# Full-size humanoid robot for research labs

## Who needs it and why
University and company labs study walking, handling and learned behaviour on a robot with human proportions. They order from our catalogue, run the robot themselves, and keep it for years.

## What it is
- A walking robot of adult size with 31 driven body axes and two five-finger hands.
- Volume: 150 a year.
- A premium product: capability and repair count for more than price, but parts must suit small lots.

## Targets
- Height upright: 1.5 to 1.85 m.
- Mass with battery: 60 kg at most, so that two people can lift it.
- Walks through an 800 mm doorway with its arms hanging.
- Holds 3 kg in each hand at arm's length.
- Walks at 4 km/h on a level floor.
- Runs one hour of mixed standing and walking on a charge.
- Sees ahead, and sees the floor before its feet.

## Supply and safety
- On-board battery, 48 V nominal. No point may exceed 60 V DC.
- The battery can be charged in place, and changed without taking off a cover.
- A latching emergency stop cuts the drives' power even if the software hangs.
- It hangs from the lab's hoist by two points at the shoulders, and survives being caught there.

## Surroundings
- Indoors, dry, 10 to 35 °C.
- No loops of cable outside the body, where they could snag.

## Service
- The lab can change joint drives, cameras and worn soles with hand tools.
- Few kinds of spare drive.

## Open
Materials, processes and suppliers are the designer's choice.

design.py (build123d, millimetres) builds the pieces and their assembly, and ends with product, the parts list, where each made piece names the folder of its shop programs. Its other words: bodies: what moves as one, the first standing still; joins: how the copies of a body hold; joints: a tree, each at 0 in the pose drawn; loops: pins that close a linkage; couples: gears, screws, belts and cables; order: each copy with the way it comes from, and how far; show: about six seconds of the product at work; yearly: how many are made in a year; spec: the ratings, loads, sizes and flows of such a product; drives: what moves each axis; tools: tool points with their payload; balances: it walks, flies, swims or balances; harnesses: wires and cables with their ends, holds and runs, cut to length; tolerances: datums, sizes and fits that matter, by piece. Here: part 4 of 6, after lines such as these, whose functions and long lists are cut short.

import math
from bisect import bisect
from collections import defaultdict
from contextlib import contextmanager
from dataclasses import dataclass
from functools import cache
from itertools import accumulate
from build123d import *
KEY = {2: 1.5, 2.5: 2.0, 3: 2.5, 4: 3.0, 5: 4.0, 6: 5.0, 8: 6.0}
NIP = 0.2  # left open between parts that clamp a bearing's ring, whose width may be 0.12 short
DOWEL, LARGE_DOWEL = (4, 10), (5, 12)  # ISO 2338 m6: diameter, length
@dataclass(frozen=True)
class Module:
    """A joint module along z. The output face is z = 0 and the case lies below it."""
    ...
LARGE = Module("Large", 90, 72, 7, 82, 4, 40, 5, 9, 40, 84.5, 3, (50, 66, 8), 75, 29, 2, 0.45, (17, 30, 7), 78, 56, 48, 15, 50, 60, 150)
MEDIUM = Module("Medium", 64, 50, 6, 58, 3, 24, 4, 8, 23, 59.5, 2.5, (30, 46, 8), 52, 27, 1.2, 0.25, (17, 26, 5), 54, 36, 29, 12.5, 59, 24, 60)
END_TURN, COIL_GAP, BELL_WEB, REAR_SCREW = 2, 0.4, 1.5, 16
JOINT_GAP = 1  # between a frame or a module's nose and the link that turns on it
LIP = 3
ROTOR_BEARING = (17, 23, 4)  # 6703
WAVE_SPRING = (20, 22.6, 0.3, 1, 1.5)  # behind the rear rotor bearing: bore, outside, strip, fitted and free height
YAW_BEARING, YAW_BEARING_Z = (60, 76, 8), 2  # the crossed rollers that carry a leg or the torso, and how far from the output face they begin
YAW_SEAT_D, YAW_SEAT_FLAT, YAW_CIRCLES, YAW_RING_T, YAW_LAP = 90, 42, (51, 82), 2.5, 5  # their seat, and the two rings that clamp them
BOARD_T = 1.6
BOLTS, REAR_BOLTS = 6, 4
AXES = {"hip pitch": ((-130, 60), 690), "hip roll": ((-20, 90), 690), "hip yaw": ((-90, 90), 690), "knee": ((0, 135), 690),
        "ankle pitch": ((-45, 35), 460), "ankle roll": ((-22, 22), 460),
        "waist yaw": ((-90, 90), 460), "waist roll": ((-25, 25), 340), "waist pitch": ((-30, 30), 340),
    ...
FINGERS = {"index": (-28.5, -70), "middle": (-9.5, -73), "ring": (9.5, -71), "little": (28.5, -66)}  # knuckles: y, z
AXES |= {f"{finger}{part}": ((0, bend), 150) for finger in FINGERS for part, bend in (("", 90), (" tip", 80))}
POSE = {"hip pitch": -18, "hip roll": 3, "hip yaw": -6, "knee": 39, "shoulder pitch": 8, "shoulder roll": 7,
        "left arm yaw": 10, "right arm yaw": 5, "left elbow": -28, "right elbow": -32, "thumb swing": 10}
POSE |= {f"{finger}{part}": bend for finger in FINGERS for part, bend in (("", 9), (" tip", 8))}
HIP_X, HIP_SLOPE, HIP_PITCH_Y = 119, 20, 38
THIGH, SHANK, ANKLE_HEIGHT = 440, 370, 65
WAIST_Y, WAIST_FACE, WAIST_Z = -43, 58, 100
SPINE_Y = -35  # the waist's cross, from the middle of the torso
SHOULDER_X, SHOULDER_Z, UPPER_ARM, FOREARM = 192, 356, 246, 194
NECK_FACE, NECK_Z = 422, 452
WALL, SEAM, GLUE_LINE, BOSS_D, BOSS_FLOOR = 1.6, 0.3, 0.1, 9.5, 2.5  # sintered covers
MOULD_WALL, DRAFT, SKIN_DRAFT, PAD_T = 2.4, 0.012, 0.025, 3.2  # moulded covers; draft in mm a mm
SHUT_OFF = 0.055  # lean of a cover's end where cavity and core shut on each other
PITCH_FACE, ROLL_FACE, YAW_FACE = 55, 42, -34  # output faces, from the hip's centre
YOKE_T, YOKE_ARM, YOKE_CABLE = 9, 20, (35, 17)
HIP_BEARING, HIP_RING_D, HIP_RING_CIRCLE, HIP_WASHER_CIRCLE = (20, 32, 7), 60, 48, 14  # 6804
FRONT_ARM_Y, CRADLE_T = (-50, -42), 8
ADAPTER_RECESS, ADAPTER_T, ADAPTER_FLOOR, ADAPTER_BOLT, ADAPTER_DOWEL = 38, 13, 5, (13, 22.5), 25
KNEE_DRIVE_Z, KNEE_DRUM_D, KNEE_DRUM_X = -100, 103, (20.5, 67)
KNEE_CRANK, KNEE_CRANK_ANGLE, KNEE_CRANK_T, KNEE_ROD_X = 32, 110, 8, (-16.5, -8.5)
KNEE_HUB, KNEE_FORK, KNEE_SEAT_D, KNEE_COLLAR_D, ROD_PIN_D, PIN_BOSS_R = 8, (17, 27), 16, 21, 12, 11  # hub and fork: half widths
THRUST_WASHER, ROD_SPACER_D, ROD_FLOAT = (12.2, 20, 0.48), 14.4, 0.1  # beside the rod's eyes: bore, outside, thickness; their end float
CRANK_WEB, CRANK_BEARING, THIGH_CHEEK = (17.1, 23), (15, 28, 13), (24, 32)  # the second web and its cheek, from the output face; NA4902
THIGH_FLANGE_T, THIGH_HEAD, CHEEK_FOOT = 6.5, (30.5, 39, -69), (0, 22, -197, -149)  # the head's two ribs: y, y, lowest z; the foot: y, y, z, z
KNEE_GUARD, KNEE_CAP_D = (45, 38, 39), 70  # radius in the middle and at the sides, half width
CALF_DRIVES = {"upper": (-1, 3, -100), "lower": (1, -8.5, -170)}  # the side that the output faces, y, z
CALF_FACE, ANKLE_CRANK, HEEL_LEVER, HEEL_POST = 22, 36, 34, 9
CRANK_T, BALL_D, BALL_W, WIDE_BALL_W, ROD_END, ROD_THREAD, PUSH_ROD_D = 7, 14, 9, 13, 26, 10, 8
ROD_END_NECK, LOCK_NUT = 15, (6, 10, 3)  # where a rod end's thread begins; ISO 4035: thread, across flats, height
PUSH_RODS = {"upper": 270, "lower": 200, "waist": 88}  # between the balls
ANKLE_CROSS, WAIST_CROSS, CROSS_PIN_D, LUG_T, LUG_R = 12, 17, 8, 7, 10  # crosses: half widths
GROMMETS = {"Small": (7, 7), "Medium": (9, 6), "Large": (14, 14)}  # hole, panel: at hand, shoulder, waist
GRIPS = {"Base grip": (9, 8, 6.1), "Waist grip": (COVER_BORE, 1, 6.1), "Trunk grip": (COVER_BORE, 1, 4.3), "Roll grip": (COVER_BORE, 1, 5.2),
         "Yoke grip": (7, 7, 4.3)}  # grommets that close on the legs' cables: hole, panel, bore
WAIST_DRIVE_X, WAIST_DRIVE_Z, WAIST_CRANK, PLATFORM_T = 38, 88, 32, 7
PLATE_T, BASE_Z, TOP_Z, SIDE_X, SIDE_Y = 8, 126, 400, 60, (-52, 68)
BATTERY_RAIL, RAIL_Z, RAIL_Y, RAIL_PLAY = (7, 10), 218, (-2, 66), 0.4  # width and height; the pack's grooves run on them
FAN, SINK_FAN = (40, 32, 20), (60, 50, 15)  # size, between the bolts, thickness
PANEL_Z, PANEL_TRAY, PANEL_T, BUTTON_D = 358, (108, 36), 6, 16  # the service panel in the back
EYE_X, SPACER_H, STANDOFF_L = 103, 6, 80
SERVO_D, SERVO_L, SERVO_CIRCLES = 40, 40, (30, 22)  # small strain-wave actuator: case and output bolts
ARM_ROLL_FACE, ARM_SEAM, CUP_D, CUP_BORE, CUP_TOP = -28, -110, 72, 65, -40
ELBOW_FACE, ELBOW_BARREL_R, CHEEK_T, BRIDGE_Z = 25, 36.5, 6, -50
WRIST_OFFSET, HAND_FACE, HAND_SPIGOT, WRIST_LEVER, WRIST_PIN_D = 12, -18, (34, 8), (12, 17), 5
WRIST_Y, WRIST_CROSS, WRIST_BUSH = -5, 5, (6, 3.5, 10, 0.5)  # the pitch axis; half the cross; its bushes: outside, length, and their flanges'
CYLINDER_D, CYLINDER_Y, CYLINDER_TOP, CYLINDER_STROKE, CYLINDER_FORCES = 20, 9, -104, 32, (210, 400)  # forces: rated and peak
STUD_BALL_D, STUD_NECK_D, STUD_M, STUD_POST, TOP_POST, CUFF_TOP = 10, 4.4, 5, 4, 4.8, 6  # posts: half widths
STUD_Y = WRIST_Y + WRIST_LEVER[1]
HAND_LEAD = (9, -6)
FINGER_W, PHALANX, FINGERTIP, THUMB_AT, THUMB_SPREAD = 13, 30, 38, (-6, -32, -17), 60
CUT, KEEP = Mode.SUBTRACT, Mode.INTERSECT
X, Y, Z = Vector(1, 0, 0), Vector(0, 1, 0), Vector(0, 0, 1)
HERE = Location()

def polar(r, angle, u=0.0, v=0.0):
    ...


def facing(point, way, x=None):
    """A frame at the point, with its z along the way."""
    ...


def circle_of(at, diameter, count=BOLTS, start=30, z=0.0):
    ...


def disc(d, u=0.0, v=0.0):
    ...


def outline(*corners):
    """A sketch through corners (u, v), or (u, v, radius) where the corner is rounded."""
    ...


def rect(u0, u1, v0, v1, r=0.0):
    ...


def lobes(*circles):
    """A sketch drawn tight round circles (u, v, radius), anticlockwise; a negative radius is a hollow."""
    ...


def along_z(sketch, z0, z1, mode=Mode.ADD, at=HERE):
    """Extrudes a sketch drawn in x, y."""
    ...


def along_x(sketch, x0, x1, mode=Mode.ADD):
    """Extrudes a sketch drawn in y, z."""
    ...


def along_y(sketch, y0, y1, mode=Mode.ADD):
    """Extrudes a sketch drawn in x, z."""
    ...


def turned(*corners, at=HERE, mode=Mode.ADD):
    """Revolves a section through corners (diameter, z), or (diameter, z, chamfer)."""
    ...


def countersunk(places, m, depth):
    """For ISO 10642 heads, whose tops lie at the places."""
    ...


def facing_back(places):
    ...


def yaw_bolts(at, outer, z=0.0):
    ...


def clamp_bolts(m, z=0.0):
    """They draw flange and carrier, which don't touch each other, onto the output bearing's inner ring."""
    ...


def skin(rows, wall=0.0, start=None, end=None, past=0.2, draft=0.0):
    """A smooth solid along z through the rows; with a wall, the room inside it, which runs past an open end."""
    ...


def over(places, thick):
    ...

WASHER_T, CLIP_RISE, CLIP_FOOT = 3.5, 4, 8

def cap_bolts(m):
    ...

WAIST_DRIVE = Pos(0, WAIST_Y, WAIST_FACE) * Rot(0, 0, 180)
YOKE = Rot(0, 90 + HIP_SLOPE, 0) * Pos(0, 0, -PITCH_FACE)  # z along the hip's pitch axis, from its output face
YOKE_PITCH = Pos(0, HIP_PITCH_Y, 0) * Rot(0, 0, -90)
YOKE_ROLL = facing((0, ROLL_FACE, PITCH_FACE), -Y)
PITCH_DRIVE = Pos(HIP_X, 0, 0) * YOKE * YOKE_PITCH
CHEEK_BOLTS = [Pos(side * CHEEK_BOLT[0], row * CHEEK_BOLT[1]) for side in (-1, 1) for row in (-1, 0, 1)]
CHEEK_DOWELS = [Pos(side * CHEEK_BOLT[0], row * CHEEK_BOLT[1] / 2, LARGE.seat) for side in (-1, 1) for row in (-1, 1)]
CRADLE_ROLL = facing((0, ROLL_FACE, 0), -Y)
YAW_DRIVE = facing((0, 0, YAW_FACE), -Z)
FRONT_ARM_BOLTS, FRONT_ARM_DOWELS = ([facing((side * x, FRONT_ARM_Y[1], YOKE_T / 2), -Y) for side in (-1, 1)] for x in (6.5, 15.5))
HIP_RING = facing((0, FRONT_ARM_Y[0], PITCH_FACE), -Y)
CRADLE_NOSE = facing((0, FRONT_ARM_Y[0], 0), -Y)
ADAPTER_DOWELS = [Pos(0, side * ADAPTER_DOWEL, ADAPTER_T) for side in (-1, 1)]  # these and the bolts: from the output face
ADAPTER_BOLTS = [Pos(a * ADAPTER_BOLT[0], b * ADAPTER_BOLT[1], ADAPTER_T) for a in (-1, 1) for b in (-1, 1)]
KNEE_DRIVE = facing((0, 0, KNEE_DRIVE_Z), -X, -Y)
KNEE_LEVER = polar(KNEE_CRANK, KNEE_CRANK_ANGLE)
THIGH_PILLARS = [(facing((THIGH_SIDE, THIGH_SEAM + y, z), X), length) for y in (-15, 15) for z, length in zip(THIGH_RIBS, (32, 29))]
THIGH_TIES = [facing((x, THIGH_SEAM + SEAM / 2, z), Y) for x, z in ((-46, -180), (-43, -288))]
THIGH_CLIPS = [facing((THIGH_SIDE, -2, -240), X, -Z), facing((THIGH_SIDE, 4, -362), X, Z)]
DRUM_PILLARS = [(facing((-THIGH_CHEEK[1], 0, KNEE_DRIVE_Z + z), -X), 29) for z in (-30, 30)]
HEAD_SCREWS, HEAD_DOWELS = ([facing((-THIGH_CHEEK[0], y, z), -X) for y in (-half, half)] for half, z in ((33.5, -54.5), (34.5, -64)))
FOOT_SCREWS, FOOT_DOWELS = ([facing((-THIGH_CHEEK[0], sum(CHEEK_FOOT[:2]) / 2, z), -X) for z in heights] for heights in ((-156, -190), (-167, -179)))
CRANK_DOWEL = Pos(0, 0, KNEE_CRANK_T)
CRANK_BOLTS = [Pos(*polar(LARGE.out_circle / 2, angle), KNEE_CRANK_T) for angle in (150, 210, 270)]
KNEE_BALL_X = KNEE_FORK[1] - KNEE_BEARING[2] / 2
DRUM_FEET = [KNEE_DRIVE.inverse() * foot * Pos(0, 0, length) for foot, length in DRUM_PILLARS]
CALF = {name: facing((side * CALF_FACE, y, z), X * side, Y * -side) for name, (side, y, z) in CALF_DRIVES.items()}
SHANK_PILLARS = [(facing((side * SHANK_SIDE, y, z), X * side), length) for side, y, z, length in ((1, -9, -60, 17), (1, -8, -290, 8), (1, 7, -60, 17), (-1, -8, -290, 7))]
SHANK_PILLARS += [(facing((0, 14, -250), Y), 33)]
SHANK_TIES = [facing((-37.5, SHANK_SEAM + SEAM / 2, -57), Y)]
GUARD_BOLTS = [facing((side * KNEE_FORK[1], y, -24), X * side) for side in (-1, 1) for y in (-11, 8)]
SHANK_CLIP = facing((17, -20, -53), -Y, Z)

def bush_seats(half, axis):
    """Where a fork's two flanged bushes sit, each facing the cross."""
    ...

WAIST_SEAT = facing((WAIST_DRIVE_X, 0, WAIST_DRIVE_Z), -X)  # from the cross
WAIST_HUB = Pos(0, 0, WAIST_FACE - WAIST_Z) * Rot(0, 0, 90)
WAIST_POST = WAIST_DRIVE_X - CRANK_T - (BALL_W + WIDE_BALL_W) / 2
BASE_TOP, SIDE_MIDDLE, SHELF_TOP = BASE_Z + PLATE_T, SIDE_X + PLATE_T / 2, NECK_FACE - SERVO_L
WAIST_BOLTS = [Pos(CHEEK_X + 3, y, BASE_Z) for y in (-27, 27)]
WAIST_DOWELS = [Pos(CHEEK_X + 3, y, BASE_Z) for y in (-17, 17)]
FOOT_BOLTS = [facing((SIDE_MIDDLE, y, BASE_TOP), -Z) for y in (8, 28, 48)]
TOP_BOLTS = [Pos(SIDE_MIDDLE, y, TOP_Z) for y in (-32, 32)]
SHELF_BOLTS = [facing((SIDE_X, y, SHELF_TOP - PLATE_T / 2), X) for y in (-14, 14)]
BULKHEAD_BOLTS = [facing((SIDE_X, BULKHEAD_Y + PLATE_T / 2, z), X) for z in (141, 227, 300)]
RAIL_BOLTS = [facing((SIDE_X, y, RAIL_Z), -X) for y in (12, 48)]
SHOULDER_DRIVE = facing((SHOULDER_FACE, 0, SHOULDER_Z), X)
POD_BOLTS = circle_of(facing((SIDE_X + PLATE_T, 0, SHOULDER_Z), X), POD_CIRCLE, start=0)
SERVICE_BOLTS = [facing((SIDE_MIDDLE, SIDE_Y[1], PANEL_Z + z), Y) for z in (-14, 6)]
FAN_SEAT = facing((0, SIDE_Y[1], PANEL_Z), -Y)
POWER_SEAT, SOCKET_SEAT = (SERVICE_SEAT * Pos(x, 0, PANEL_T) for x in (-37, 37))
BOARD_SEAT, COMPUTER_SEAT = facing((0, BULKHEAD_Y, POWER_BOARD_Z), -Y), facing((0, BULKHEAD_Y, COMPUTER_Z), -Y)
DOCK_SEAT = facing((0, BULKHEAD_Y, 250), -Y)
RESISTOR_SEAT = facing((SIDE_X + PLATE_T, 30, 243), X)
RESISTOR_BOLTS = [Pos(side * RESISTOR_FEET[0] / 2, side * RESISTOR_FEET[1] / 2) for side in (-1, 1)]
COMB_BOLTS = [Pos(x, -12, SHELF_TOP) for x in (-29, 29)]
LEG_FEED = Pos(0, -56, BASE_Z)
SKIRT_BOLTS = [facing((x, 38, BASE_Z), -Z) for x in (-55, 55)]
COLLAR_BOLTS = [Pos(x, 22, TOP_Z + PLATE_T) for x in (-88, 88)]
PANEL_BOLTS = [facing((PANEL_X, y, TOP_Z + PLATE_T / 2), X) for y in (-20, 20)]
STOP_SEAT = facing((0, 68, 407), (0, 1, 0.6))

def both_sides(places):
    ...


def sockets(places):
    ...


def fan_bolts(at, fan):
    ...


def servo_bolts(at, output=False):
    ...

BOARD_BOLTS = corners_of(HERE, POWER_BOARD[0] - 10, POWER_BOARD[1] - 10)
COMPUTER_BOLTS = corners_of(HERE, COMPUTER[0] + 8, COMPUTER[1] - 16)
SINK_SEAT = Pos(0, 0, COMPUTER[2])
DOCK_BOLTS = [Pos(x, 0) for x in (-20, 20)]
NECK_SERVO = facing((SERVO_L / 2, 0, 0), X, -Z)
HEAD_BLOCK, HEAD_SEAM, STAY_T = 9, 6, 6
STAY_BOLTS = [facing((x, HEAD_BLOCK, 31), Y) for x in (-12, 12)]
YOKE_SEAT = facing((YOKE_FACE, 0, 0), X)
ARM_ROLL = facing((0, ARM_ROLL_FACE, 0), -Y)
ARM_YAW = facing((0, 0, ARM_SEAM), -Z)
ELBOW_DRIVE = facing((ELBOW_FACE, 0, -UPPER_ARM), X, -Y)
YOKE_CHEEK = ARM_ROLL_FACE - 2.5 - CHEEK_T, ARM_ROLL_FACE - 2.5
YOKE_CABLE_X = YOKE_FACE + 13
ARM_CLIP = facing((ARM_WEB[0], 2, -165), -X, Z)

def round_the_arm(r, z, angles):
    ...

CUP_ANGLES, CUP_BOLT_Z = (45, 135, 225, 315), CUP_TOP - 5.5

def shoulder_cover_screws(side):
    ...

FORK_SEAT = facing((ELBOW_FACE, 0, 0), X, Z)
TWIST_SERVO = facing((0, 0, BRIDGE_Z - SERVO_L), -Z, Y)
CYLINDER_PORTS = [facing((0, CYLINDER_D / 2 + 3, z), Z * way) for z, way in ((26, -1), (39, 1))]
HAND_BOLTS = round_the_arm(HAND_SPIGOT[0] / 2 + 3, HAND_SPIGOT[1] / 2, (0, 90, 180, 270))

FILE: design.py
def cuff_room():
    foot = HAND_FACE + HAND_SPIGOT[1]
    return turned((0, foot), (31.4, foot), (31.4, foot + 1.5), (37.5, foot + 1.5), (39.5, foot + 5), (40, CUFF_TOP), (0, CUFF_TOP), mode=Mode.PRIVATE)


def make_wrist_cuff():
    """Soft: it folds when the wrist bends far."""
    foot = HAND_FACE + HAND_SPIGOT[1]
    with BuildPart() as cuff:
        turned((0, foot), (40, foot), (42.5, foot + 5), (43, CUFF_TOP), (0, CUFF_TOP))
        add(cuff_room(), mode=CUT)
    return cuff.part


def cylinder_eye(z):
    along_x(disc(STUD_BALL_D + 3, 0, z), -1.5, 1.5)
    with Locations((0, 0, z)):
        Sphere(STUD_BALL_D / 2 + 0.04, rotation=(0, 90, 0), mode=CUT)


def make_cylinder_case():
    """z runs from its upper eye toward the hand."""
    with BuildPart() as case:
        turned((0, 6), (2.9, 6), (7, 11), (CYLINDER_D, 11, 1), (CYLINDER_D, 47, 2), (14, 47), (14, 63, 1), (5.1, 63), (5.1, 19), (0, 19))
        cylinder_eye(0)
        along_z(rect(-5.7, 5.7, 6, CYLINDER_D / 2 + 6, 1), 26, 39)
        sockets(CYLINDER_PORTS)
    return case.part


def make_cylinder_rod():
    length = math.hypot(FOREARM + CYLINDER_TOP, STUD_Y - CYLINDER_Y)
    with BuildPart() as rod:
        turned((0, 36), (5, 36), (5, length - 11), (2.9, length - 6), (0, length - 6))
        cylinder_eye(length)
    return rod.part


def make_ball_stud(post):
    seat = post - WRIST_LEVER[0]
    with BuildPart() as stud:
        Sphere(STUD_BALL_D / 2)
        turned((0, seat - post + 0.1), (STUD_M, seat - post + 0.1, 0.3), (STUD_M, seat), (8, seat), (8, seat + 1.2), (STUD_NECK_D, seat + 2.2), (STUD_NECK_D, -2), (0, -2))
        with BuildSketch(Plane.XY.offset(STUD_BALL_D / 2)):
            RegularPolygon(KEY[4] / 2, 6, major_radius=False)
        extrude(amount=-3, mode=CUT)
    return stud.part


# ================================================================ hand, about its flange; the palm faces -x
THUMB_ROOT = Pos(0, -21, -5) * Rot(-THUMB_SPREAD, 0, -90)
PALM = [(-64, -10, 12, -37, 37, 4, 0), (-48, -14, 16, -38, 38, 3.6, 0), (-30, -18, 19, -35, 36, 3, 0), (-13, -20, 20.5, -27, 28, 2.4, 0), (0, -20.5, 20.5, -20.5, 20.5, 2, 0)]


def make_palm():
    x, y, z = THUMB_AT
    with BuildPart() as palm:
        add(skin(PALM))
        for v, w in FINGERS.values():
            along_y(lobes((0, w, 8), (-30, w, 8), (0, w - 20, 8)), v - FINGER_W / 2 - 0.5, v + FINGER_W / 2 + 0.5, CUT)
            along_y(lobes((0, w, 5), (3, w + 14, 6)), v - 2.4, v + 2.4)
        along_z(disc(27, x, y), z - 14, z + 11, CUT)
        along_z(outline((x + 11, y + 11, 10), (x - 40, y + 11), (x - 40, y - 20), (x + 11, y - 20)), z - 30, z + 11, CUT)
        along_z(disc(HAND_SPIGOT[0] + 6) - disc(HAND_SPIGOT[0]), 0, HAND_SPIGOT[1])
        countersunk(HAND_BOLTS, 3, 4)
    return palm.part


def make_phalanx(wide, length):
    """Forked at its root, with a tongue at its tip; it bends about y."""
    with BuildPart() as bone:
        along_y(lobes((0, 0, wide / 2), (0, wide + 1 - length, wide / 2)), -wide / 2, wide / 2)
        fillet(bone.edges().filter_by(Axis.Y, reverse=True), wide / 5)
        along_y(lobes((0, wide - length, 4), (0, -length, 4.5)), -2.4, 2.4)
        along_y(outline((-12, 12), (-12, -5.5), (3, -5.5), (12, -14), (12, 12)), -2.5, 2.5, CUT)
    return bone.part


def make_fingertip(wide, length):
    r = wide / 2
    with BuildPart() as tip:
        along_y(lobes((0, 0, r), (-10, 5 - length, 4.5), (-2, -0.45 * length, r - 0.3)), -r, r)
        fillet(tip.edges().filter_by(Axis.Y, reverse=True), 3.4)
        along_y(outline((-12, 12), (-12, -5), (12, -7), (12, 12)), -2.5, 2.5, CUT)
    return tip.part

def make_thumb_base():
    with BuildPart() as base:
        along_z(disc(25), -13, 10.9)
        fillet(base.edges().filter_by(GeomType.CIRCLE), 5)
        along_x(lobes((-8, 0, 5), (-21, -5, 5)), -2.4, 2.4)
    return base.part


# ================================================================ fitting: links, copies and the order of work
PIECES, PLACES, BODIES = {}, defaultdict(list), defaultdict(list)
JOINS, JOINTS, LOOPS, COUPLES, DRIVES, ORDER = [], [], [], [], [], []
BENCHES = [ORDER]
SCREW_KINDS = {"Cap": "ISO4762", "Sunk": "ISO10642", "Button": "ISO7380"}


def numbers(vector):
    return [round(v, 4) + 0.0 for v in Vector(vector)]


@dataclass(frozen=True)
class Link:
    """A body, and a frame on it. A right limb is laid out as a left one and mirrored."""
    name: str
    frame: Location
    side: int = 0

    def __mul__(self, local):
        return Link(self.name, self.frame * local, self.side)

    def on(self, side):
        return Link(self.name, self.frame, side)

    def called(self, name):
        return ("", "left ", "right ")[self.side] + name

    def handed(self, piece):
        return self.called(piece).capitalize()

    def body(self, name, local=HERE):
        return Link(self.called(name), self.frame * local, self.side)

    def sided(self, v):
        return numbers((-v.X if self.side < 0 else v.X, v.Y, v.Z))

    def point(self, *p):
        return self.sided((self.frame * Pos(Vector(*p))).position)

    def way(self, *v):
        return self.sided((self.frame * Pos(Vector(*v).normalized())).position - self.frame.position)

    @property
    def place(self):
        (x, y, z), (a, b, c) = self.frame.position, self.frame.orientation
        return Location((-x, y, z), (a, -b, -c)) if self.side < 0 else self.frame


def copy_at(piece, link):
    PLACES[piece].append(link.place)
    BODIES[link.name].append(f"{piece}-{len(PLACES[piece])}")
    return BODIES[link.name][-1]


def step(copies, link, way, travel):
    BENCHES[-1].append({"put": copies, "from": link.way(way), "travel": travel})


def step_along(copies, link, *moves):
    BENCHES[-1].append({"put": copies, "path": [numbers(Vector(link.way(move)) * Vector(move).length) for move in moves]})


def put(piece, link, way=Z, travel=80, **joins):
    """Fits one copy from that way; press=, glue= and so on name what it is joined to."""
    copy = copy_at(piece, link)
    step([copy], link, way, travel)
    JOINS.extend([copy, other, how] for how, other in joins.items())
    return copy


@contextmanager
def bench(name):
    """What is put inside is built aside, as a group."""
    BENCHES.append([])
    yield ["@" + name]
    ORDER.append({"group": name, "steps": BENCHES.pop()})


def screws(link, places, m, length, kind="Cap", travel=None):
    """Drives screws, whose heads bear at the places; those that lie parallel go in at one step."""
    piece = f"{kind} screw M{m}x{length}"
    PIECES[piece] = {"bought": f"{SCREW_KINDS[kind]} M{m}x{length}", "finish": "blackened steel"}
    by_way = defaultdict(list)
    for place in places:
        by_way[tuple((link * place).way(Z))].append(copy_at(piece, link * place))
    BENCHES[-1].extend({"put": copies, "from": list(way), "travel": travel or length + m + 2} for way, copies in by_way.items())


def put_bearing(piece, inner, outer, shaft, housing, way=Z, travel=60):
    """Presses in a bearing that stands on the outer link's frame; its inner ring turns with the inner link."""
    rings = [copy_at(f"{piece} inner ring", Link(inner.name, outer.frame, outer.side)), copy_at(f"{piece} outer ring", outer)]
    step(rings, outer, way, travel)
    JOINS.extend([ring, seat, "press"] for ring, seat in zip(rings, (shaft, housing)) if seat)
    return rings


def joint(name, parent, child, axis, limits=None, angle=0.0, kind="hinge"):
    """Lists a joint at the child's origin. Limits count from the upright stance, and angle is where it stands."""
    way = child.way(axis) if kind != "hinge" or child.side >= 0 else child.way(-axis)
    JOINTS.append({"name": child.called(name), "type": kind, "on": parent.name, "moves": child.name, "at": child.point(), "axis": way,
                   **({"range": [round(limit - angle, 1) for limit in limits]} if limits else {})})
    return child


def hinge(name, parent, body, at, axis, angle=None):
    angle = POSE.get(parent.called(name), POSE.get(name, 0)) if angle is None else angle
    return joint(name, parent, parent.body(body, Location(at, axis, angle)), axis, AXES[name][0], angle)


def drive(name, link, by, rated, peak, mate=None):
    DRIVES.append({"joint": link.called(name), "by": by, "rated": rated, "peak": peak, "speed": AXES[name][1],
                   **({"with": link.called(mate)} if mate else {})})


@dataclass
class Fitted:
    """A module as it stands in the robot."""
    size: Module
    case: Link
    group: list
    motor: list
    board: str
    cover: str


MODULES = {}


def build_module(m, name, case, out):
    """Builds a module on the bench. The frames of case and output lie in the output face."""
    rotor = case.body(f"{name} rotor")
    size, rear = m.name, m.z("rear bearing") - ROTOR_BEARING[2]
    with bench(rotor.name) as spindle:
        eccentric = put(f"{size} eccentric", rotor)
        _, fixed_ring = put_bearing(f"{size} input bearing", rotor, case * Pos(0, 0, m.z("nose")), eccentric, None, -Z)
        shaft = put(f"{size} rotor shaft", rotor, -Z, glue=eccentric)
        magnets = put(f"{size} rotor", rotor, -Z, glue=shaft)
        put_bearing("Rotor bearing", rotor, case * Pos(0, 0, rear), shaft, None, -Z)
    with bench(case.called(f"{name} module")) as group:
        housing = put(f"{size} housing", case, -Z)
        inner, _ = put_bearing(f"{size} output bearing", out, case * Pos(0, 0, -m.race_end), None, housing, -Z)
        flange = put(f"{size} output flange", out, Z, press=inner)
        put(f"{size} lip seal", case * Pos(0, 0, -LIP), Z, 20, press=housing)
        put("Needle cage", out * Pos(0, 0, m.cage_floor + NIP), -Z)
        carrier = put(f"{size} disc carrier", out, -Z, glue=flange)
        screws(out * Rot(0, 0, 180 if out.side < 0 else 0), clamp_bolts(m, -3.2), 3, 10)
        pin_ring = put(f"{size} pin ring", case, -Z, press=housing)  # shrunk in and bonded too, so that it holds when hot
        stator = put(f"{size} stator", case, -Z, glue=housing)
        step(spindle, case, -Z, 80)
        JOINS.append([fixed_ring, pin_ring, "glue"])  # retaining compound, or the eccentric's load would walk the ring round in its seat
        put("Wave spring", case * Pos(0, 0, rear - WAVE_SPRING[3] / 2), -Z, 20)
        bell = put(f"{size} end bell", case, -Z)
        put(f"{size} thermal pad", case, -Z, 20, glue=bell)
        hub = put("Encoder hub", rotor * facing(Z * rear, -Z), Z, 20, glue=shaft)
        put("Rotor encoder ring", rotor * Pos(0, 0, m.z("rotor ring")), -Z, 20, glue=hub)
        put("Output encoder ring", out * Pos(0, 0, m.z("ring end")), -Z, 20, glue=flange)
        board = put(f"{size} driver board", case * facing((0, 0, m.z("board")), -Z, -X), Z, 20, solder=stator)
        cover = put(f"{size} module cover", case, -Z, 20)
        screws(case, circle_of(facing((0, 0, m.z("back")), -Z), m.rear_circle, REAR_BOLTS, 45), m.rear_m, REAR_SCREW)
    main = next(j for j in JOINTS if j["name"] == case.called(name))
    JOINTS.append({"name": rotor.name, "type": "hinge", "on": case.name, "moves": rotor.name, "at": case.point(), "axis": main["axis"]})
    COUPLES.append({"follows": rotor.name, "drive": main["name"], "ratio": -m.ratio if main["on"] == case.name else m.ratio,
                    "between": [eccentric, carrier], "unit": True})
    MODULES[case.called(name)] = Fitted(m, case, group, [stator, magnets], board, cover)
    return MODULES[case.called(name)]


def fit_module(m, name, case, output, *moves, travel=None):
    """Builds a module, sets it in its seat from behind and bolts it there."""
    unit = build_module(m, name, case, output)
    step_along(unit.group, case, *(moves or [-Z * 90]))
    screws(case, circle_of(HERE, m.mount_circle, z=-JOINT_GAP - m.mount_m - 0.2), m.mount_m, 2 * m.mount_m + 4, travel=travel)
    if name in AXES:
        drive(name, case, unit.motor, m.rated, m.peak)
    return unit


def bolt_output(m, link, thick, sink=None):
    """Bolts a link to the output whose face is the link's frame."""
    under_head = thick - (m.out_m + 0.2 if sink is None else sink)
    length = max(n for n in (8, 10, 12, 14, 16, 20) if n <= under_head + m.flange_t - 0.6)
    screws(link, circle_of(HERE, m.out_circle, z=under_head), m.out_m, length)


def on_bosses(link, places, length=8, m=3, travel=45):
    screws(link, over(places, BOSS_FLOOR), m, length, travel=travel)


def fit_cap(piece, unit, *moves, link=None):
    """A cap on the back of a module."""
    step_along([copy_at(piece, link or unit.case)], unit.case, *moves)
    on_bosses(unit.case, cap_bolts(unit.size), 10, unit.size.rear_m, 21)
    if moves[1:]:
        step_along(ORDER.pop()["put"], unit.case, -Z * 21, *moves[1:])


def fit_washer(piece, link, m=5, travel=None):
    put(piece, link, Z, 20)
    screws(link, [Pos(0, 0, WASHER_T)], m, 10, "Sunk", travel)


CLIPS, LINKS, UNITS = {}, {}, {}


def fit_clip(name, link, piece="Cable clip"):
    CLIPS[link.called(name)] = {"by": put(piece, link, Z, 12), "at": link.point(0, 0, CLIP_RISE), "along": link.way(X)}
    screws(link, [Pos(0, CLIP_FOOT, 1.5)], 3, 6)


def fit_grip(name, piece, link):
    CLIPS[link.called(name)] = {"by": put(piece, link, Z, 6), "at": link.point(0, 0, GRIPS[piece][1] / 2), "along": link.way(Z)}


def grip_in_cover(name, piece, link):
    """Holds a cable on a module's axis: it twists in the straight bore, and its bends to the plugs stay at rest."""
    unit = MODULES[link.called(name)]
    fit_grip(name, piece, unit.case * facing(Z * unit.size.z("roof"), -Z))


def fit_bushes(link, half, axis, forks):
    for seat, fork in zip(bush_seats(half, axis), forks):
        put("Flanged bush", link * seat, Z, 9, press=fork)


def fit_cross_pins(link, cross, half, ways, length):
    for way in ways:
        put(f"Cross pin {length}", link * facing(way * (half + 1 + LUG_T - length), way), Z, length + 24, press=cross)


def crank_angle(case, radius, goal, length, start):
    """Where a crank stands when its rod reaches the goal, within a quarter turn of its start."""
    miss = lambda angle: ((case.frame * Rot(0, 0, angle) * Pos(0, radius, CRANK_T + BALL_W / 2)).position - goal).length - length
    low, high = start - 80, start + 80
    for _ in range(40):
        middle = (low + high) / 2
        low, high = (middle, high) if miss(middle) * miss(low) > 0 else (low, middle)
    return low


def fit_crank_drive(name, case, radius, start, lever, rod_name):
    """A module with its crank, and its rod made up on the bench."""
    angle = crank_angle(case, radius, lever.frame.position, PUSH_RODS[rod_name], start)
    crank = joint(f"{name} crank", case, case.body(f"{name} crank", Rot(0, 0, angle)), Z)
    unit = fit_module(MEDIUM, f"{name} crank", case, crank, travel=30)
    put("Waist crank" if rod_name == "waist" else "Ankle crank", crank, Z, 12)
    bolt_output(MEDIUM, crank, CRANK_T, 4)
    ball = crank * Pos(0, radius, CRANK_T + BALL_W / 2)
    top, foot = ball.frame.position, lever.frame.position
    rod = Link(case.called(f"{name} rod"), facing(top, foot - top, Plane(ball.frame).z_dir), case.side)
    joint(f"{name} rod", crank, rod, X, kind="ball")
    LOOPS.append({"between": [rod.name, lever.name], "at": lever.point(), "type": "ball"})
    ends = []
    for piece, end, eye in (("Rod end", rod, ball), ("Wide rod end", rod * facing(Z * PUSH_RODS[rod_name], -Z), lever)):
        with bench(f"{rod.name}, {piece.lower()}") as locked:
            step([copy_at(piece, end), copy_at(f"{piece} ball", eye)], end, -Z, 20)
            put("Lock nut", end * Pos(0, 0, ROD_END - LOCK_NUT[2]), Z, 20)
        ends.append((locked, end))
    with bench(rod.name) as group:
        put(f"{rod_name.capitalize()} push rod", rod)
        for locked, end in ends:
            step(locked, end, -Z, 20)
    return unit, group, ball


def stance_height():
    hip = Pos(HIP_X, HIP_PITCH_Y) * Location((0, 0, 0), PITCH_AXIS, POSE["hip pitch"]) * Pos(0, -HIP_PITCH_Y)
    ankle = hip * Rot(0, -POSE["hip roll"], POSE["hip yaw"]) * Pos(0, 0, -THIGH) * Rot(POSE["knee"], 0, 0) * Pos(0, 0, -SHANK)
    return ANKLE_HEIGHT - ankle.position.Z


PITCH_AXIS = Plane(YOKE).z_dir
PELVIS = Link("pelvis", Pos(0, 0, stance_height()))
SIDES = (1, -1)
WAIST = hinge("waist yaw", PELVIS, "waist", (0, WAIST_Y, WAIST_Z), Z)
SPIDER = hinge("waist roll", WAIST, "waist cross", (0, 0, 0), Y)
SPINE = hinge("waist pitch", SPIDER, "torso", (0, 0, 0), X)
TORSO = SPINE * Pos(0, -SPINE_Y, 0)


def fit_dowels(link, places, piece, dowel=DOWEL):
    """Presses dowels half way into a piece, on whose face the places lie."""
    for place in over(places, -dowel[1] / 2):
        put("Dowel" if dowel == DOWEL else "Large dowel", link * place, Z, 15, press=piece)


def fit_turntable(case, out, frame):
    """A yaw joint's own bearing takes the weight and the tilting moment. The module turns the hub through a sliding driver, so the two bearings can't strain each other."""
    back = YAW_BEARING_Z + YAW_BEARING[2]
    with bench(f"{out.name} hub") as group:
        hub = put("Thigh adapter", out)
        fit_dowels(out, ADAPTER_DOWELS, hub)
        _, race = put_bearing("Yaw bearing", out, case * Pos(0, 0, YAW_BEARING_Z), hub, None, -Z)
        put("Inner yaw ring", out * facing(Z * YAW_BEARING_Z, -Z), Z, 20)
        screws(out, yaw_bolts(facing(Z * YAW_BEARING_Z, -Z), False, YAW_RING_T), 3, 10, "Sunk")
    step(group, out, Z, 25)
    JOINS.append([race, frame, "press"])
    put("Outer yaw ring", case * Pos(0, 0, back), Z, 20)
    screws(case, yaw_bolts(HERE, True, back + YAW_RING_T), 3, 10, "Sunk")
    put("Yaw driver", out, Z, 25)
    bolt_output(MEDIUM, out, ADAPTER_FLOOR, 0)


def fit_pelvis():
    pelvis = put("Pelvis", PELVIS)
    fit_module(MEDIUM, "waist yaw", PELVIS * WAIST_DRIVE, WAIST * WAIST_HUB)
    grip_in_cover("waist yaw", "Waist grip", PELVIS)
    fit_turntable(PELVIS * WAIST_DRIVE, WAIST * WAIST_HUB, pelvis)
    for side in SIDES:
        case = PELVIS.on(side) * PITCH_DRIVE
        hip = LINKS[side, "hip"] = hinge("hip pitch", PELVIS.on(side), "hip", (HIP_X, HIP_PITCH_Y, 0), PITCH_AXIS) * Pos(0, -HIP_PITCH_Y)
        with bench(case.called("cheek")) as group:
            fit_dowels(case, facing_back(CHEEK_DOWELS), put("Pelvis cheek", case))
            fit_module(LARGE, "hip pitch", case, hip * YOKE * YOKE_PITCH)
            grip_in_cover("hip pitch", "Trunk grip", case)
            if side > 0:
                step([copy_at("Pelvis tie", PELVIS)], case, -Z, 20)
                screws(case, over(CHEEK_BOLTS[:3], -JOINT_GAP - 4.2), 4, 10)
        step(group, case, Z, 150)
        screws(case, over(CHEEK_BOLTS[3 * (side > 0):], -JOINT_GAP - 4.2), 4, 10)


def fit_hip(side):
    hip = LINKS[side, "hip"]
    yoke = hip * YOKE
    cradle = LINKS[side, "cradle"] = hinge("hip roll", hip, "cradle", (0, 0, 0), -Y)
    thigh = LINKS[side, "thigh"] = hinge("hip yaw", cradle, "thigh", (0, 0, 0), Z)
    bracket = put("Hip yoke", yoke)
    put("Cable bush", yoke * YOKE_PITCH * Pos(0, 0, YOKE_T), Z, 12, glue=bracket)
    bolt_output(LARGE, yoke * YOKE_PITCH, YOKE_T)
    fit_grip("yoke", "Yoke grip", yoke * facing((-YOKE_CABLE[0], ROLL_FACE + JOINT_GAP, YOKE_CABLE[1]), Y))
    fit_module(LARGE, "hip roll", yoke * YOKE_ROLL, cradle * CRADLE_ROLL)
    grip_in_cover("hip roll", "Roll grip", hip)
    journal = put("Hip cradle", cradle, -Y, 120)
    bolt_output(LARGE, cradle * CRADLE_ROLL, CRADLE_T)
    fit_dowels(yoke, FRONT_ARM_DOWELS, bracket, LARGE_DOWEL)
    arm = put("Hip front arm", yoke, -Y, 40)
    screws(yoke, over(FRONT_ARM_BOLTS, 3.8), 4, 10)
    put_bearing("Hip bearing", cradle, yoke * HIP_RING * Pos(0, 0, -HIP_BEARING[2]), journal, arm)
    put("Hip washer", cradle * CRADLE_NOSE, Z, 20)
    screws(cradle, circle_of(CRADLE_NOSE, HIP_WASHER_CIRCLE, z=WASHER_T), 2.5, 8)
    put("Hip bearing ring", yoke * HIP_RING, Z, 20)
    screws(yoke, circle_of(HIP_RING, HIP_RING_CIRCLE, z=3), 2.5, 8)
    fit_module(MEDIUM, "hip yaw", cradle * YAW_DRIVE, thigh * YAW_DRIVE)
    grip_in_cover("hip yaw", "Trunk grip", hip)
    fit_turntable(cradle * YAW_DRIVE, thigh * YAW_DRIVE, journal)


def fit_knee(side):
    """Crank, rod and the shank's lever make a parallelogram."""
    thigh = LINKS[side, "thigh"]
    shank = LINKS[side, "shank"] = hinge("knee", thigh, "shank", (0, 0, -THIGH), X)
    lever = Vector(0, *polar(KNEE_CRANK, KNEE_CRANK_ANGLE + POSE["knee"]))
    crank = joint("knee crank", thigh, thigh.body("knee crank", facing(Z * KNEE_DRIVE_Z, -X, X.cross(lever))), -Z)
    rod = joint("knee rod", crank, thigh.body("knee rod", Pos(lever + (sum(KNEE_ROD_X) / 2, 0, KNEE_DRIVE_Z))), X)
    eyes = [facing(((KNEE_ROD_X[0] - KNEE_ROD_X[1]) / 2, 0, z), X) for z in (0, -THIGH - KNEE_DRIVE_Z)]
    LOOPS.append({"between": [rod.name, shank.name], "at": rod.point(0, 0, -THIGH - KNEE_DRIVE_Z), "axis": rod.way(X)})
    frame = put(thigh.handed("thigh frame"), thigh, -Z, 20)
    for way, bolts in ((-X, ADAPTER_BOLTS[:2]), (X, ADAPTER_BOLTS[2:])):
        screws(thigh * YAW_DRIVE, over(bolts, THIGH_FLANGE_T), 5, 16)
        step_along(ORDER.pop()["put"], thigh, -Z * 35, way * 5 - Y * 90)
    unit = fit_module(LARGE, "knee crank", thigh * KNEE_DRIVE, crank * Rot(0, 0, 90), travel=45)
    drive("knee", thigh, unit.motor, LARGE.rated, LARGE.peak)
    arm = put("Knee crank", crank, Z, 30)
    bolt_output(LARGE, crank * Rot(0, 0, 90), KNEE_CRANK_T)
    fit_dowels(crank, over([CRANK_DOWEL], 1), arm, LARGE_DOWEL)
    fork = put(shank.handed("shank frame"), shank, -Z)
    pin = put("Knee pin", thigh * facing(-Z * THIGH, X), Z, 60, press=frame)
    put("Knee spacer", thigh * facing((-KNEE_HUB, 0, -THIGH), -X), Z, 30)
    for way in (X, -X):
        put_bearing("Knee bearing", thigh, shank * facing(way * KNEE_BALL_X, way), pin, fork, travel=20)
        fit_washer("Knee washer", thigh * facing(way * KNEE_FORK[1] - Z * THIGH, way))
    with bench(rod.name) as group:
        bar = put("Knee rod", rod)
        for eye in eyes:
            put("Knee rod bush", rod * eye, Z, 20, press=bar)
    put("Thrust washer", crank * Pos(0, KNEE_CRANK, KNEE_CRANK_T), Z, 30)  # grease holds it until the pin is in
    step(group, rod, -Y, 80)
    put("Knee crank pin", crank * Pos(0, KNEE_CRANK), Z, 30)
    put("Thrust washer", crank * Pos(0, KNEE_CRANK, CRANK_WEB[0] - THRUST_WASHER[2]), Z, 30)
    step([copy_at(piece, shank * facing((-way * KNEE_FORK[0], *KNEE_LEVER), X * way)) for piece, way in (("Thrust washer", 1), ("Rod spacer", -1))], shank, -Y, 50)
    put("Knee rod pin", shank * facing((-KNEE_FORK[1], *KNEE_LEVER), -X), Z, 60)
    fit_washer("Rod pin washer", shank * facing((KNEE_FORK[1], *KNEE_LEVER), X))
    race = Pos(0, 0, THIGH_CHEEK[0] + 1)  # the needle bearing comes apart, so each ring is pressed on the bench, over an anvil
    with bench(crank.called("crank web")) as web:
        put("Crank bearing inner ring", crank * race, Z, 20, press=put(crank.handed("crank web"), crank))
    with bench(thigh.called("thigh cheek")) as cheek:
        put("Crank bearing outer ring", thigh * KNEE_DRIVE * race, Z, 20, press=put(thigh.handed("thigh cheek"), thigh))
    step(web, crank, Z, 30)
    screws(crank, over(CRANK_BOLTS, CRANK_WEB[1] - KNEE_CRANK_T - 7.5), 5, 14)
    step_along(ORDER.pop()["put"], thigh, -X * 45, -Y * 90)
    fit_dowels(thigh, HEAD_DOWELS + FOOT_DOWELS, frame, LARGE_DOWEL)
    step(cheek, thigh, -X, 40)
    screws(thigh, over(HEAD_SCREWS + FOOT_SCREWS, THIGH_CHEEK[1] - THIGH_CHEEK[0] - 3.5), 5, 16)
    for name, link in (("thigh", thigh * THIGH_CLIPS[0]), ("knee", thigh * THIGH_CLIPS[1]), ("shin", shank * SHANK_CLIP)):
        fit_clip(name, link)
    fit_bushes(shank * Pos(0, 0, -SHANK), ANKLE_CROSS, X, [fork, fork])


def fit_ankle(side):
    """The two rods pitch the foot when they go together, and roll it when they part. The sole stands level."""
    shank = LINKS[side, "shank"]
    up = (Location((0, 0, 0), shank.frame.orientation).inverse() * Pos(Z)).position
    spider = hinge("ankle pitch", shank, "ankle cross", (0, 0, -SHANK), X, math.degrees(math.atan2(-up.Y, up.Z)))
    foot = LINKS[side, "foot"] = hinge("ankle roll", spider, "foot", (0, 0, 0), Y, math.degrees(math.asin(up.X)))
    with bench(foot.name) as group:
        plate = put("Foot plate", foot)
        fit_bushes(foot, ANKLE_CROSS, Y, [plate, plate])
        cross = put("Ankle cross", spider, Z, 30)
        fit_cross_pins(spider, cross, ANKLE_CROSS, [Y], 40)
        sole = put("Sole", foot * Pos(0, 0, -ANKLE_HEIGHT), -Z, 60, glue=plate)
        put("Shoe", foot * Pos(0, 0, -ANKLE_HEIGHT), Z, 90, glue=sole)
    step(group, spider, -Z, 40)
    fit_cross_pins(spider, cross, ANKLE_CROSS, [X, -X], 16)
    for (name, at), axis, mate, lever in zip(CALF.items(), ("pitch", "roll"), ("roll", "pitch"), (HEEL_LEVER, HEEL_POST + WIDE_BALL_W / 2)):
        way = CALF_DRIVES[name][0]
        heel = foot * facing((way * (HEEL_POST + WIDE_BALL_W / 2), HEEL_LEVER, 0), X * way)
        unit, rod, ball = fit_crank_drive(f"{name} ankle", shank * at, ANKLE_CRANK, 90 * way, heel, name)
        step_along(rod, shank, X * way * 12, Z * 30, X * way * 40)
        bolt_rod(ball)
        drive(f"ankle {axis}", shank, unit.motor, *(math.floor(2 * torque * lever / ANKLE_CRANK) for torque in (MEDIUM.rated, MEDIUM.peak)), f"ankle {mate}")
    fit_lever_pin("Heel pin", foot * Pos(0, HEEL_LEVER), HEEL_POST)


def bolt_rod(ball):
    screws(ball, [Pos(0, 0, BALL_W / 2)], 6, 16, "Button")


def fit_lever_pin(piece, link, post):
    put(piece, link * facing((0, 0, 0), X), Z, 2 * (post + WIDE_BALL_W) + 5)
    for way in (X, -X):
        fit_washer("Lever pin washer", link * facing(way * (post + WIDE_BALL_W), way), 4, 45)


def fit_waist():
    platform = put("Waist platform", WAIST, Z, 25)
    screws(WAIST * WAIST_HUB, over(ADAPTER_BOLTS, PLATFORM_T - 4), 5, 12)
    fit_bushes(WAIST, WAIST_CROSS, Y, [platform, platform])
    cross = put("Waist cross", SPIDER, Z, 30)
    put("Large grommet", SPIDER * Pos(0, 0, -GROMMETS["Large"][1] / 2), Z, 20)
    fit_cross_pins(SPIDER, cross, WAIST_CROSS, [Y, -Y], 18)
    levers = [WAIST.on(side) * facing((WAIST_POST + WIDE_BALL_W / 2, WAIST_CRANK, 0), X) for side in SIDES]
    with bench("waist drive") as group:
        put("Base plate", TORSO)
        fit_grip("base", "Base grip", TORSO * LEG_FEED)
        for side, lever, axis, mate, arm in zip(SIDES, levers, ("pitch", "roll"), ("roll", "pitch"), (WAIST_CRANK, WAIST_POST + WIDE_BALL_W / 2)):
            spine = SPINE.on(side)
            with bench(spine.called("waist cheek")) as half:
                cheek = put("Waist cheek", SPINE * Rot(0, 0, 90 - 90 * side))
                fit_dowels(spine, WAIST_DOWELS, cheek)
                put("Flanged bush", spine * bush_seats(WAIST_CROSS, X)[1], Z, 9, press=cheek)
                unit, rod, ball = fit_crank_drive("waist", spine * WAIST_SEAT, WAIST_CRANK, -90, lever, "waist")
                step(rod, ball, Z, 10)
                bolt_rod(ball)
            step(half, SPINE, -Z, 30)
            screws(spine, over(WAIST_BOLTS, PLATE_T - 4.2), 4, 12)
            drive(f"waist {axis}", SPINE, unit.motor, *(math.floor(2 * torque * arm / WAIST_CRANK) for torque in (MEDIUM.rated, MEDIUM.peak)), f"waist {mate}")
        for side in SIDES:
            with bench(TORSO.on(side).called("side plate")) as wall:
                UNITS[side, "side plate"] = put("Side plate", TORSO.on(side) * Pos(SIDE_MIDDLE, 0, 0))
                put("Battery rail", TORSO * Pos(0, 0, RAIL_Z) * Rot(0, 90 - 90 * side, 0), -X, 20)
                on_bosses(TORSO.on(side), RAIL_BOLTS)
            step(wall, TORSO, Z, 20)
        screws(TORSO, both_sides(over(FOOT_BOLTS, PLATE_T)), 4, 16)
        step([copy_at("Standoff", TORSO * bolt) for bolt in SKIRT_BOLTS], TORSO, -Z, 15)
        with bench("waist skirt") as skirt:
            put("Right waist skirt", TORSO.on(-1), X, 30, glue=put("Left waist skirt", TORSO))
        step(skirt, TORSO, -Z, 150)
        on_bosses(TORSO, over(SKIRT_BOLTS, STANDOFF_L), m=4)
    step(group, SPINE, Z, 60)
    fit_cross_pins(SPIDER, cross, WAIST_CROSS, [X, -X], 18)
    fit_lever_pin("Waist pin", WAIST * Pos(0, WAIST_CRANK), WAIST_POST)


def fit_servo(name, case, out, way, travel=60):
    parts = UNITS[case.called(name)] = [copy_at("Servo case", case), copy_at("Servo output", out)]
    LINKS[case.side, name] = case
    step(parts, case, way, travel)
    drive(name, case, parts, 4, 10)


NECK = hinge("neck yaw", TORSO, "neck", (0, 0, NECK_Z), Z)
SKULL = hinge("neck pitch", NECK, "head", (0, 0, 0), X)


def fit_inserts(link, places, piece):
    for place in places:
        put("Insert", link * place, Z, 10, press=piece)  # knurled, and set in hot


def fit_fan(piece, link, fan):
    UNITS[piece] = put(piece, link)
    screws(link, fan_bolts(Pos(0, 0, fan[2]), fan), 3, fan[2] + 5)


def fit_in_panel(piece, link, thick):
    UNITS[piece] = put(piece, link, Z, 30)
    put("Button nut", link * facing(-Z * thick, -Z), Z, 14)


def fit_torso():
    put("Bulkhead", TORSO, -Y)
    screws(TORSO, both_sides(over(BULKHEAD_BOLTS, PLATE_T)), 4, 16)
    with bench("neck drive") as group:
        put("Neck shelf", TORSO)
        fit_servo("neck yaw", TORSO * Pos(0, 0, NECK_FACE), NECK * Pos(0, 0, NECK_FACE - NECK_Z), Z)
        screws(TORSO, servo_bolts(facing((0, 0, SHELF_TOP - PLATE_T), -Z)), 3, 14)
        UNITS["comb"] = put("Lead comb", TORSO)
        on_bosses(TORSO, COMB_BOLTS)
    step(group, TORSO, Z, 60)
    screws(TORSO, both_sides(over(SHELF_BOLTS, PLATE_T)), 4, 16)
    put("Top plate", TORSO, Z, 40)
    screws(TORSO, both_sides(over(TOP_BOLTS, PLATE_T)), 4, 16)
    UNITS["dock"] = put("Battery dock", TORSO * DOCK_SEAT)
    screws(TORSO * DOCK_SEAT, over(DOCK_BOLTS, 3), 3, 8)
    step([copy_at("Board spacer", TORSO * BOARD_SEAT * bolt) for bolt in BOARD_BOLTS], TORSO, -Y, 20)
    UNITS["power"] = put("Power board", TORSO * BOARD_SEAT * Pos(0, 0, SPACER_H))
    screws(TORSO * BOARD_SEAT, over(BOARD_BOLTS, SPACER_H + BOARD_T), 3, 14)
    UNITS["brake"] = put("Brake resistor", TORSO * RESISTOR_SEAT)
    on_bosses(TORSO * RESISTOR_SEAT, RESISTOR_BOLTS)
    UNITS["computer"] = put("Computer", TORSO * COMPUTER_SEAT)
    screws(TORSO * COMPUTER_SEAT, over(COMPUTER_BOLTS, 2), 3, 8)
    fit_fan("Sink fan", TORSO * COMPUTER_SEAT * SINK_SEAT, SINK_FAN)
    with bench("service panel") as group:
        panel = put("Service panel", TORSO)
        fit_inserts(TORSO, fan_bolts(FAN_SEAT, FAN), panel)
        fit_in_panel("Power button", TORSO * POWER_SEAT, PANEL_T)
        fit_in_panel("Service socket", TORSO * SOCKET_SEAT, PANEL_T)
        fit_fan("Fan", TORSO * FAN_SEAT, FAN)
    step(group, TORSO, Y, 60)
    on_bosses(TORSO, both_sides(SERVICE_BOLTS))


def fit_neck():
    with bench("collar") as group:
        put("Collar", TORSO)
        fit_in_panel("Stop button", TORSO * STOP_SEAT, 5)
    step(group, TORSO, Z, 60)
    on_bosses(TORSO, COLLAR_BOLTS)
    for side in SIDES:
        put("Lifting eye", TORSO.on(side) * Pos(EYE_X, 0, TOP_Z + PLATE_T), Z, 30)
    put("Neck bracket", NECK, Z, 40)
    screws(NECK, servo_bolts(Pos(0, 0, NECK_FACE - NECK_Z + 4), True), 3, 10)
    fit_servo("neck pitch", NECK * NECK_SERVO, SKULL * NECK_SERVO, Z, 3)
    screws(NECK, servo_bolts(facing((-SERVO_L / 2 - 4, 0, 0), -X)), 3, 10)
    put("Head bracket", SKULL, X, 3)
    screws(SKULL, servo_bolts(NECK_SERVO * Pos(0, 0, 4), True), 3, 10)
    UNITS["stay"] = put("Head stay", SKULL, Y, 30)
    screws(SKULL, over(STAY_BOLTS, STAY_T), 4, 12)

def fit_arm(side):
    torso = TORSO.on(side)
    yoke = LINKS[side, "yoke"] = hinge("shoulder pitch", torso, "shoulder yoke", (SHOULDER_X, 0, SHOULDER_Z), X)
    shoulder = LINKS[side, "shoulder"] = hinge("shoulder roll", yoke, "shoulder", (0, 0, 0), -Y)
    arm = LINKS[side, "arm"] = hinge("arm yaw", shoulder, "upper arm", (0, 0, ARM_SEAM), Z) * Pos(0, 0, -ARM_SEAM)
    forearm = LINKS[side, "forearm"] = hinge("elbow", arm, "forearm", (0, 0, -UPPER_ARM), X)
    with bench(torso.called("shoulder pod")) as group:
        put("Shoulder pod", torso * SHOULDER_DRIVE)
        fit_module(MEDIUM, "shoulder pitch", torso * SHOULDER_DRIVE, yoke * YOKE_SEAT)
    step(group, torso, X, 30)
    screws(torso, over(POD_BOLTS, 5), 4, 10)
    put(torso.handed("shoulder panel"), torso, X, 50)
    on_bosses(torso, PANEL_BOLTS)
    put("Shoulder yoke", yoke * Rot(0, 90 - 90 * side, 0), X * side, 20)
    bolt_output(MEDIUM, yoke * YOKE_SEAT, 7)
    put("Medium grommet", yoke * facing((YOKE_CABLE_X, YOKE_CHEEK[1], 0), -Y), Z, 12)
    with bench(torso.called("arm cup")) as cup:
        put("Arm cup", shoulder * ARM_YAW)
        fit_module(MEDIUM, "arm yaw", shoulder * ARM_YAW, arm * ARM_YAW)
    with bench(shoulder.name) as group:
        put("Shoulder bracket", shoulder)
        fit_module(MEDIUM, "shoulder roll", shoulder * ARM_ROLL, yoke * ARM_ROLL)
        step(cup, shoulder, -Z, 30)
        screws(shoulder, round_the_arm(CUP_D / 2, CUP_BOLT_Z, CUP_ANGLES), 4, 10, "Sunk")
        put(shoulder.handed("front shoulder cover"), shoulder, -Y, 60)
        screws(shoulder, shoulder_cover_screws(-1), 3, 8, "Sunk")
    step(group, shoulder, Y, 80)
    bolt_output(MEDIUM, yoke * ARM_ROLL, ARM_ROLL_FACE - YOKE_CHEEK[0])
    put(arm.handed("arm frame"), arm, -Z, 20)
    bolt_output(MEDIUM, arm * ARM_YAW, 8, 0)
    fit_module(MEDIUM, "elbow", arm * ELBOW_DRIVE, forearm * FORK_SEAT, -Z * 12, Y * 90)
    fit_clip("arm", arm * ARM_CLIP, "Small cable clip")
    put(arm.handed("front arm cover"), arm, -Y, 70)
    twist = LINKS[side, "twist"] = hinge("forearm twist", forearm, "wrist frame", (0, 0, BRIDGE_Z - SERVO_L), Z) * Pos(0, 0, SERVO_L - BRIDGE_Z)
    with bench(forearm.name) as group:
        put(forearm.handed("elbow fork"), forearm)
        fit_servo("forearm twist", forearm * TWIST_SERVO, twist * TWIST_SERVO, Z, 10)
        screws(forearm, servo_bolts(Pos(0, 0, BRIDGE_Z + 2.8)), 3, 8)
        with bench(twist.name) as bushed:
            frame = put("Wrist frame", twist)
            put("Wrist pitch bush", twist * facing((-STUD_POST, WRIST_Y, -FOREARM), X), Z, 20, press=frame)
        step(bushed, twist, -Z, 10)
        screws(twist, servo_bolts(TWIST_SERVO * Pos(0, 0, 4), True), 3, 10)
    step(group, forearm, X, 70)
    bolt_output(MEDIUM, forearm * FORK_SEAT, CHEEK_T, 3)


def fit_wrist(side):
    """The two cylinders pitch the hand when they go together, and turn it aside when they part."""
    twist, (x, y) = LINKS[side, "twist"], WRIST_LEVER
    spider = hinge("wrist pitch", twist, "wrist cross", (0, WRIST_Y, -FOREARM), X)
    hand = LINKS[side, "hand"] = hinge("wrist deviation", spider, "hand", (0, -WRIST_Y, -WRIST_OFFSET), Y)
    with bench(hand.called("hand plate")) as group:
        plate = put("Hand plate", hand)
        put("Small grommet", hand * Pos(-HAND_LEAD[0], HAND_LEAD[1], HAND_FACE + 1), -Z, 12)
        for way in (Y, -Y):
            put("Wrist bush", hand * facing(-way * (WRIST_CROSS + WRIST_BUSH[3]), way), Z, 5, press=plate)
        cross = put("Wrist cross", spider, Z, 20)
        put("Wrist pin 18", spider * facing((0, 9 - WRIST_Y, -WRIST_OFFSET), -Y), Z, 25, press=cross)
        put("Wrist cuff", hand, Z, 40, glue=plate)
    step(group, hand, -Z, 25)
    put("Wrist pin 14", spider * facing(-X * 7, X), Z, 35, press=cross)
    for name, way, axis, mate, lever in (("outer", 1, "pitch", "deviation", y), ("inner", -1, "deviation", "pitch", x)):
        eye = facing((way * x, CYLINDER_Y, CYLINDER_TOP), (0, STUD_Y - CYLINDER_Y, -FOREARM - CYLINDER_TOP))
        case = joint(f"{name} cylinder", twist, twist.body(f"{name} cylinder", eye), X, kind="ball")
        rod = joint(f"{name} piston", case, case.body(f"{name} piston", Pos(0, 0, 55)), Z, (-CYLINDER_STROKE / 2, CYLINDER_STROKE / 2), kind="slide") * Pos(0, 0, -55)
        studs = twist * facing(eye.position, X * way), hand * facing((way * x, STUD_Y, WRIST_OFFSET), X * way)
        LOOPS.append({"between": [rod.name, hand.name], "at": studs[1].point(), "type": "ball"})
        parts = UNITS[side, name] = [copy_at("Cylinder case", case), copy_at("Cylinder rod", rod)]
        LINKS[side, name] = case
        step(parts + [copy_at(piece, stud) for piece, stud in zip(("Upper ball stud", "Ball stud"), studs)], twist, X * way, 20)
        drive(f"wrist {axis}", twist, parts, *(round(2 * force * lever / 1000, 1) for force in CYLINDER_FORCES), f"wrist {mate}")


def fit_hand(side):
    palm = LINKS[side, "hand"] * Pos(0, 0, HAND_FACE)
    parts = [copy_at(palm.handed("palm"), palm)]
    base = hinge("thumb swing", palm, "thumb base", THUMB_AT, -Z)
    parts.append(copy_at("Thumb base", base))
    drive("thumb swing", palm, parts[:2], 0.5, 1.2)
    roots = {finger: (palm * Pos(0, y, z), parts[0]) for finger, (y, z) in FINGERS.items()} | {"thumb": (base * THUMB_ROOT, parts[1])}
    for finger, (root, holder) in roots.items():
        bone = hinge(finger, root, finger, (0, 0, 0), Y)
        tip = hinge(f"{finger} tip", bone, f"{finger} tip", (0, 0, -PHALANX), Y)
        parts += [copy_at("Phalanx", bone), copy_at("Fingertip", tip)]
        drive(finger, palm, [holder, parts[-2]], 0.5, 1.2)
        COUPLES.append({"follows": tip.name, "drive": bone.name, "ratio": round(AXES[f"{finger} tip"][0][1] / AXES[finger][0][1], 3),
                        "between": [parts[-1], parts[-2]], "unit": True})
    step(parts, palm, -Z, 20)
    screws(palm, HAND_BOLTS, 3, 8, "Sunk")
    UNITS[side, "palm"] = parts[0]
    return {"on": parts[0], "at": palm.point(-22, 0, -65), "payload_kg": 3}


def fit_pillars(link, pillars):
    for foot, length in pillars:
        put(f"Pillar {length}", link * foot, Z, 10)


def with_inserts(piece, link, places):
    """A plastic piece, made ready on the bench."""
    with bench(f"{piece.lower()} {len(PLACES[piece]) + 1}") as group:
        fit_inserts(link, places, put(piece, link))
    return group


def fit_halves(link, name, pillars, ties, *moves):
    """Pillars carry the halves, and screws from behind tie them together on the inner flank. The moves are the front half's."""
    fit_pillars(link, pillars)
    step_along(with_inserts(link.handed(f"front {name} cover"), link, ties), link, *moves)
    put(link.handed(f"rear {name} cover"), link, Y, 72)
    on_bosses(link, ties)
    screws(link, [foot * Pos(0, 0, length + PAD_T) for foot, length in pillars], 3, 8, "Sunk")


def cover_leg(side):
    hip, thigh, shank = (LINKS[side, name] for name in ("hip", "thigh", "shank"))
    knee = MODULES[hip.called("knee crank")]
    fit_cap("Hip roll cover", MODULES[hip.called("hip roll")], -Z * 80, link=hip * YOKE)
    fit_cap("Hip yaw cap", MODULES[hip.called("hip yaw")], -Z * 11, X * 80)
    fit_cap("Outer knee drum", knee, -Z * 52)
    fit_pillars(thigh, DRUM_PILLARS)
    put("Inner knee drum", knee.case, Z, 45)
    on_bosses(knee.case, DRUM_FEET, travel=20)
    guard = put("Knee guard", shank, -Y, 90)
    on_bosses(shank, GUARD_BOLTS)
    for way in (X, -X):
        put("Knee cap", shank * facing(way * (KNEE_GUARD[2] - 2), way), Z, 12, snap=guard)
    fit_halves(thigh, "thigh", THIGH_PILLARS, THIGH_TIES, -Y * 72)
    fit_halves(shank, "shank", SHANK_PILLARS, SHANK_TIES, -(Y + Z * SHUT_OFF) * 30, -Y * 42)
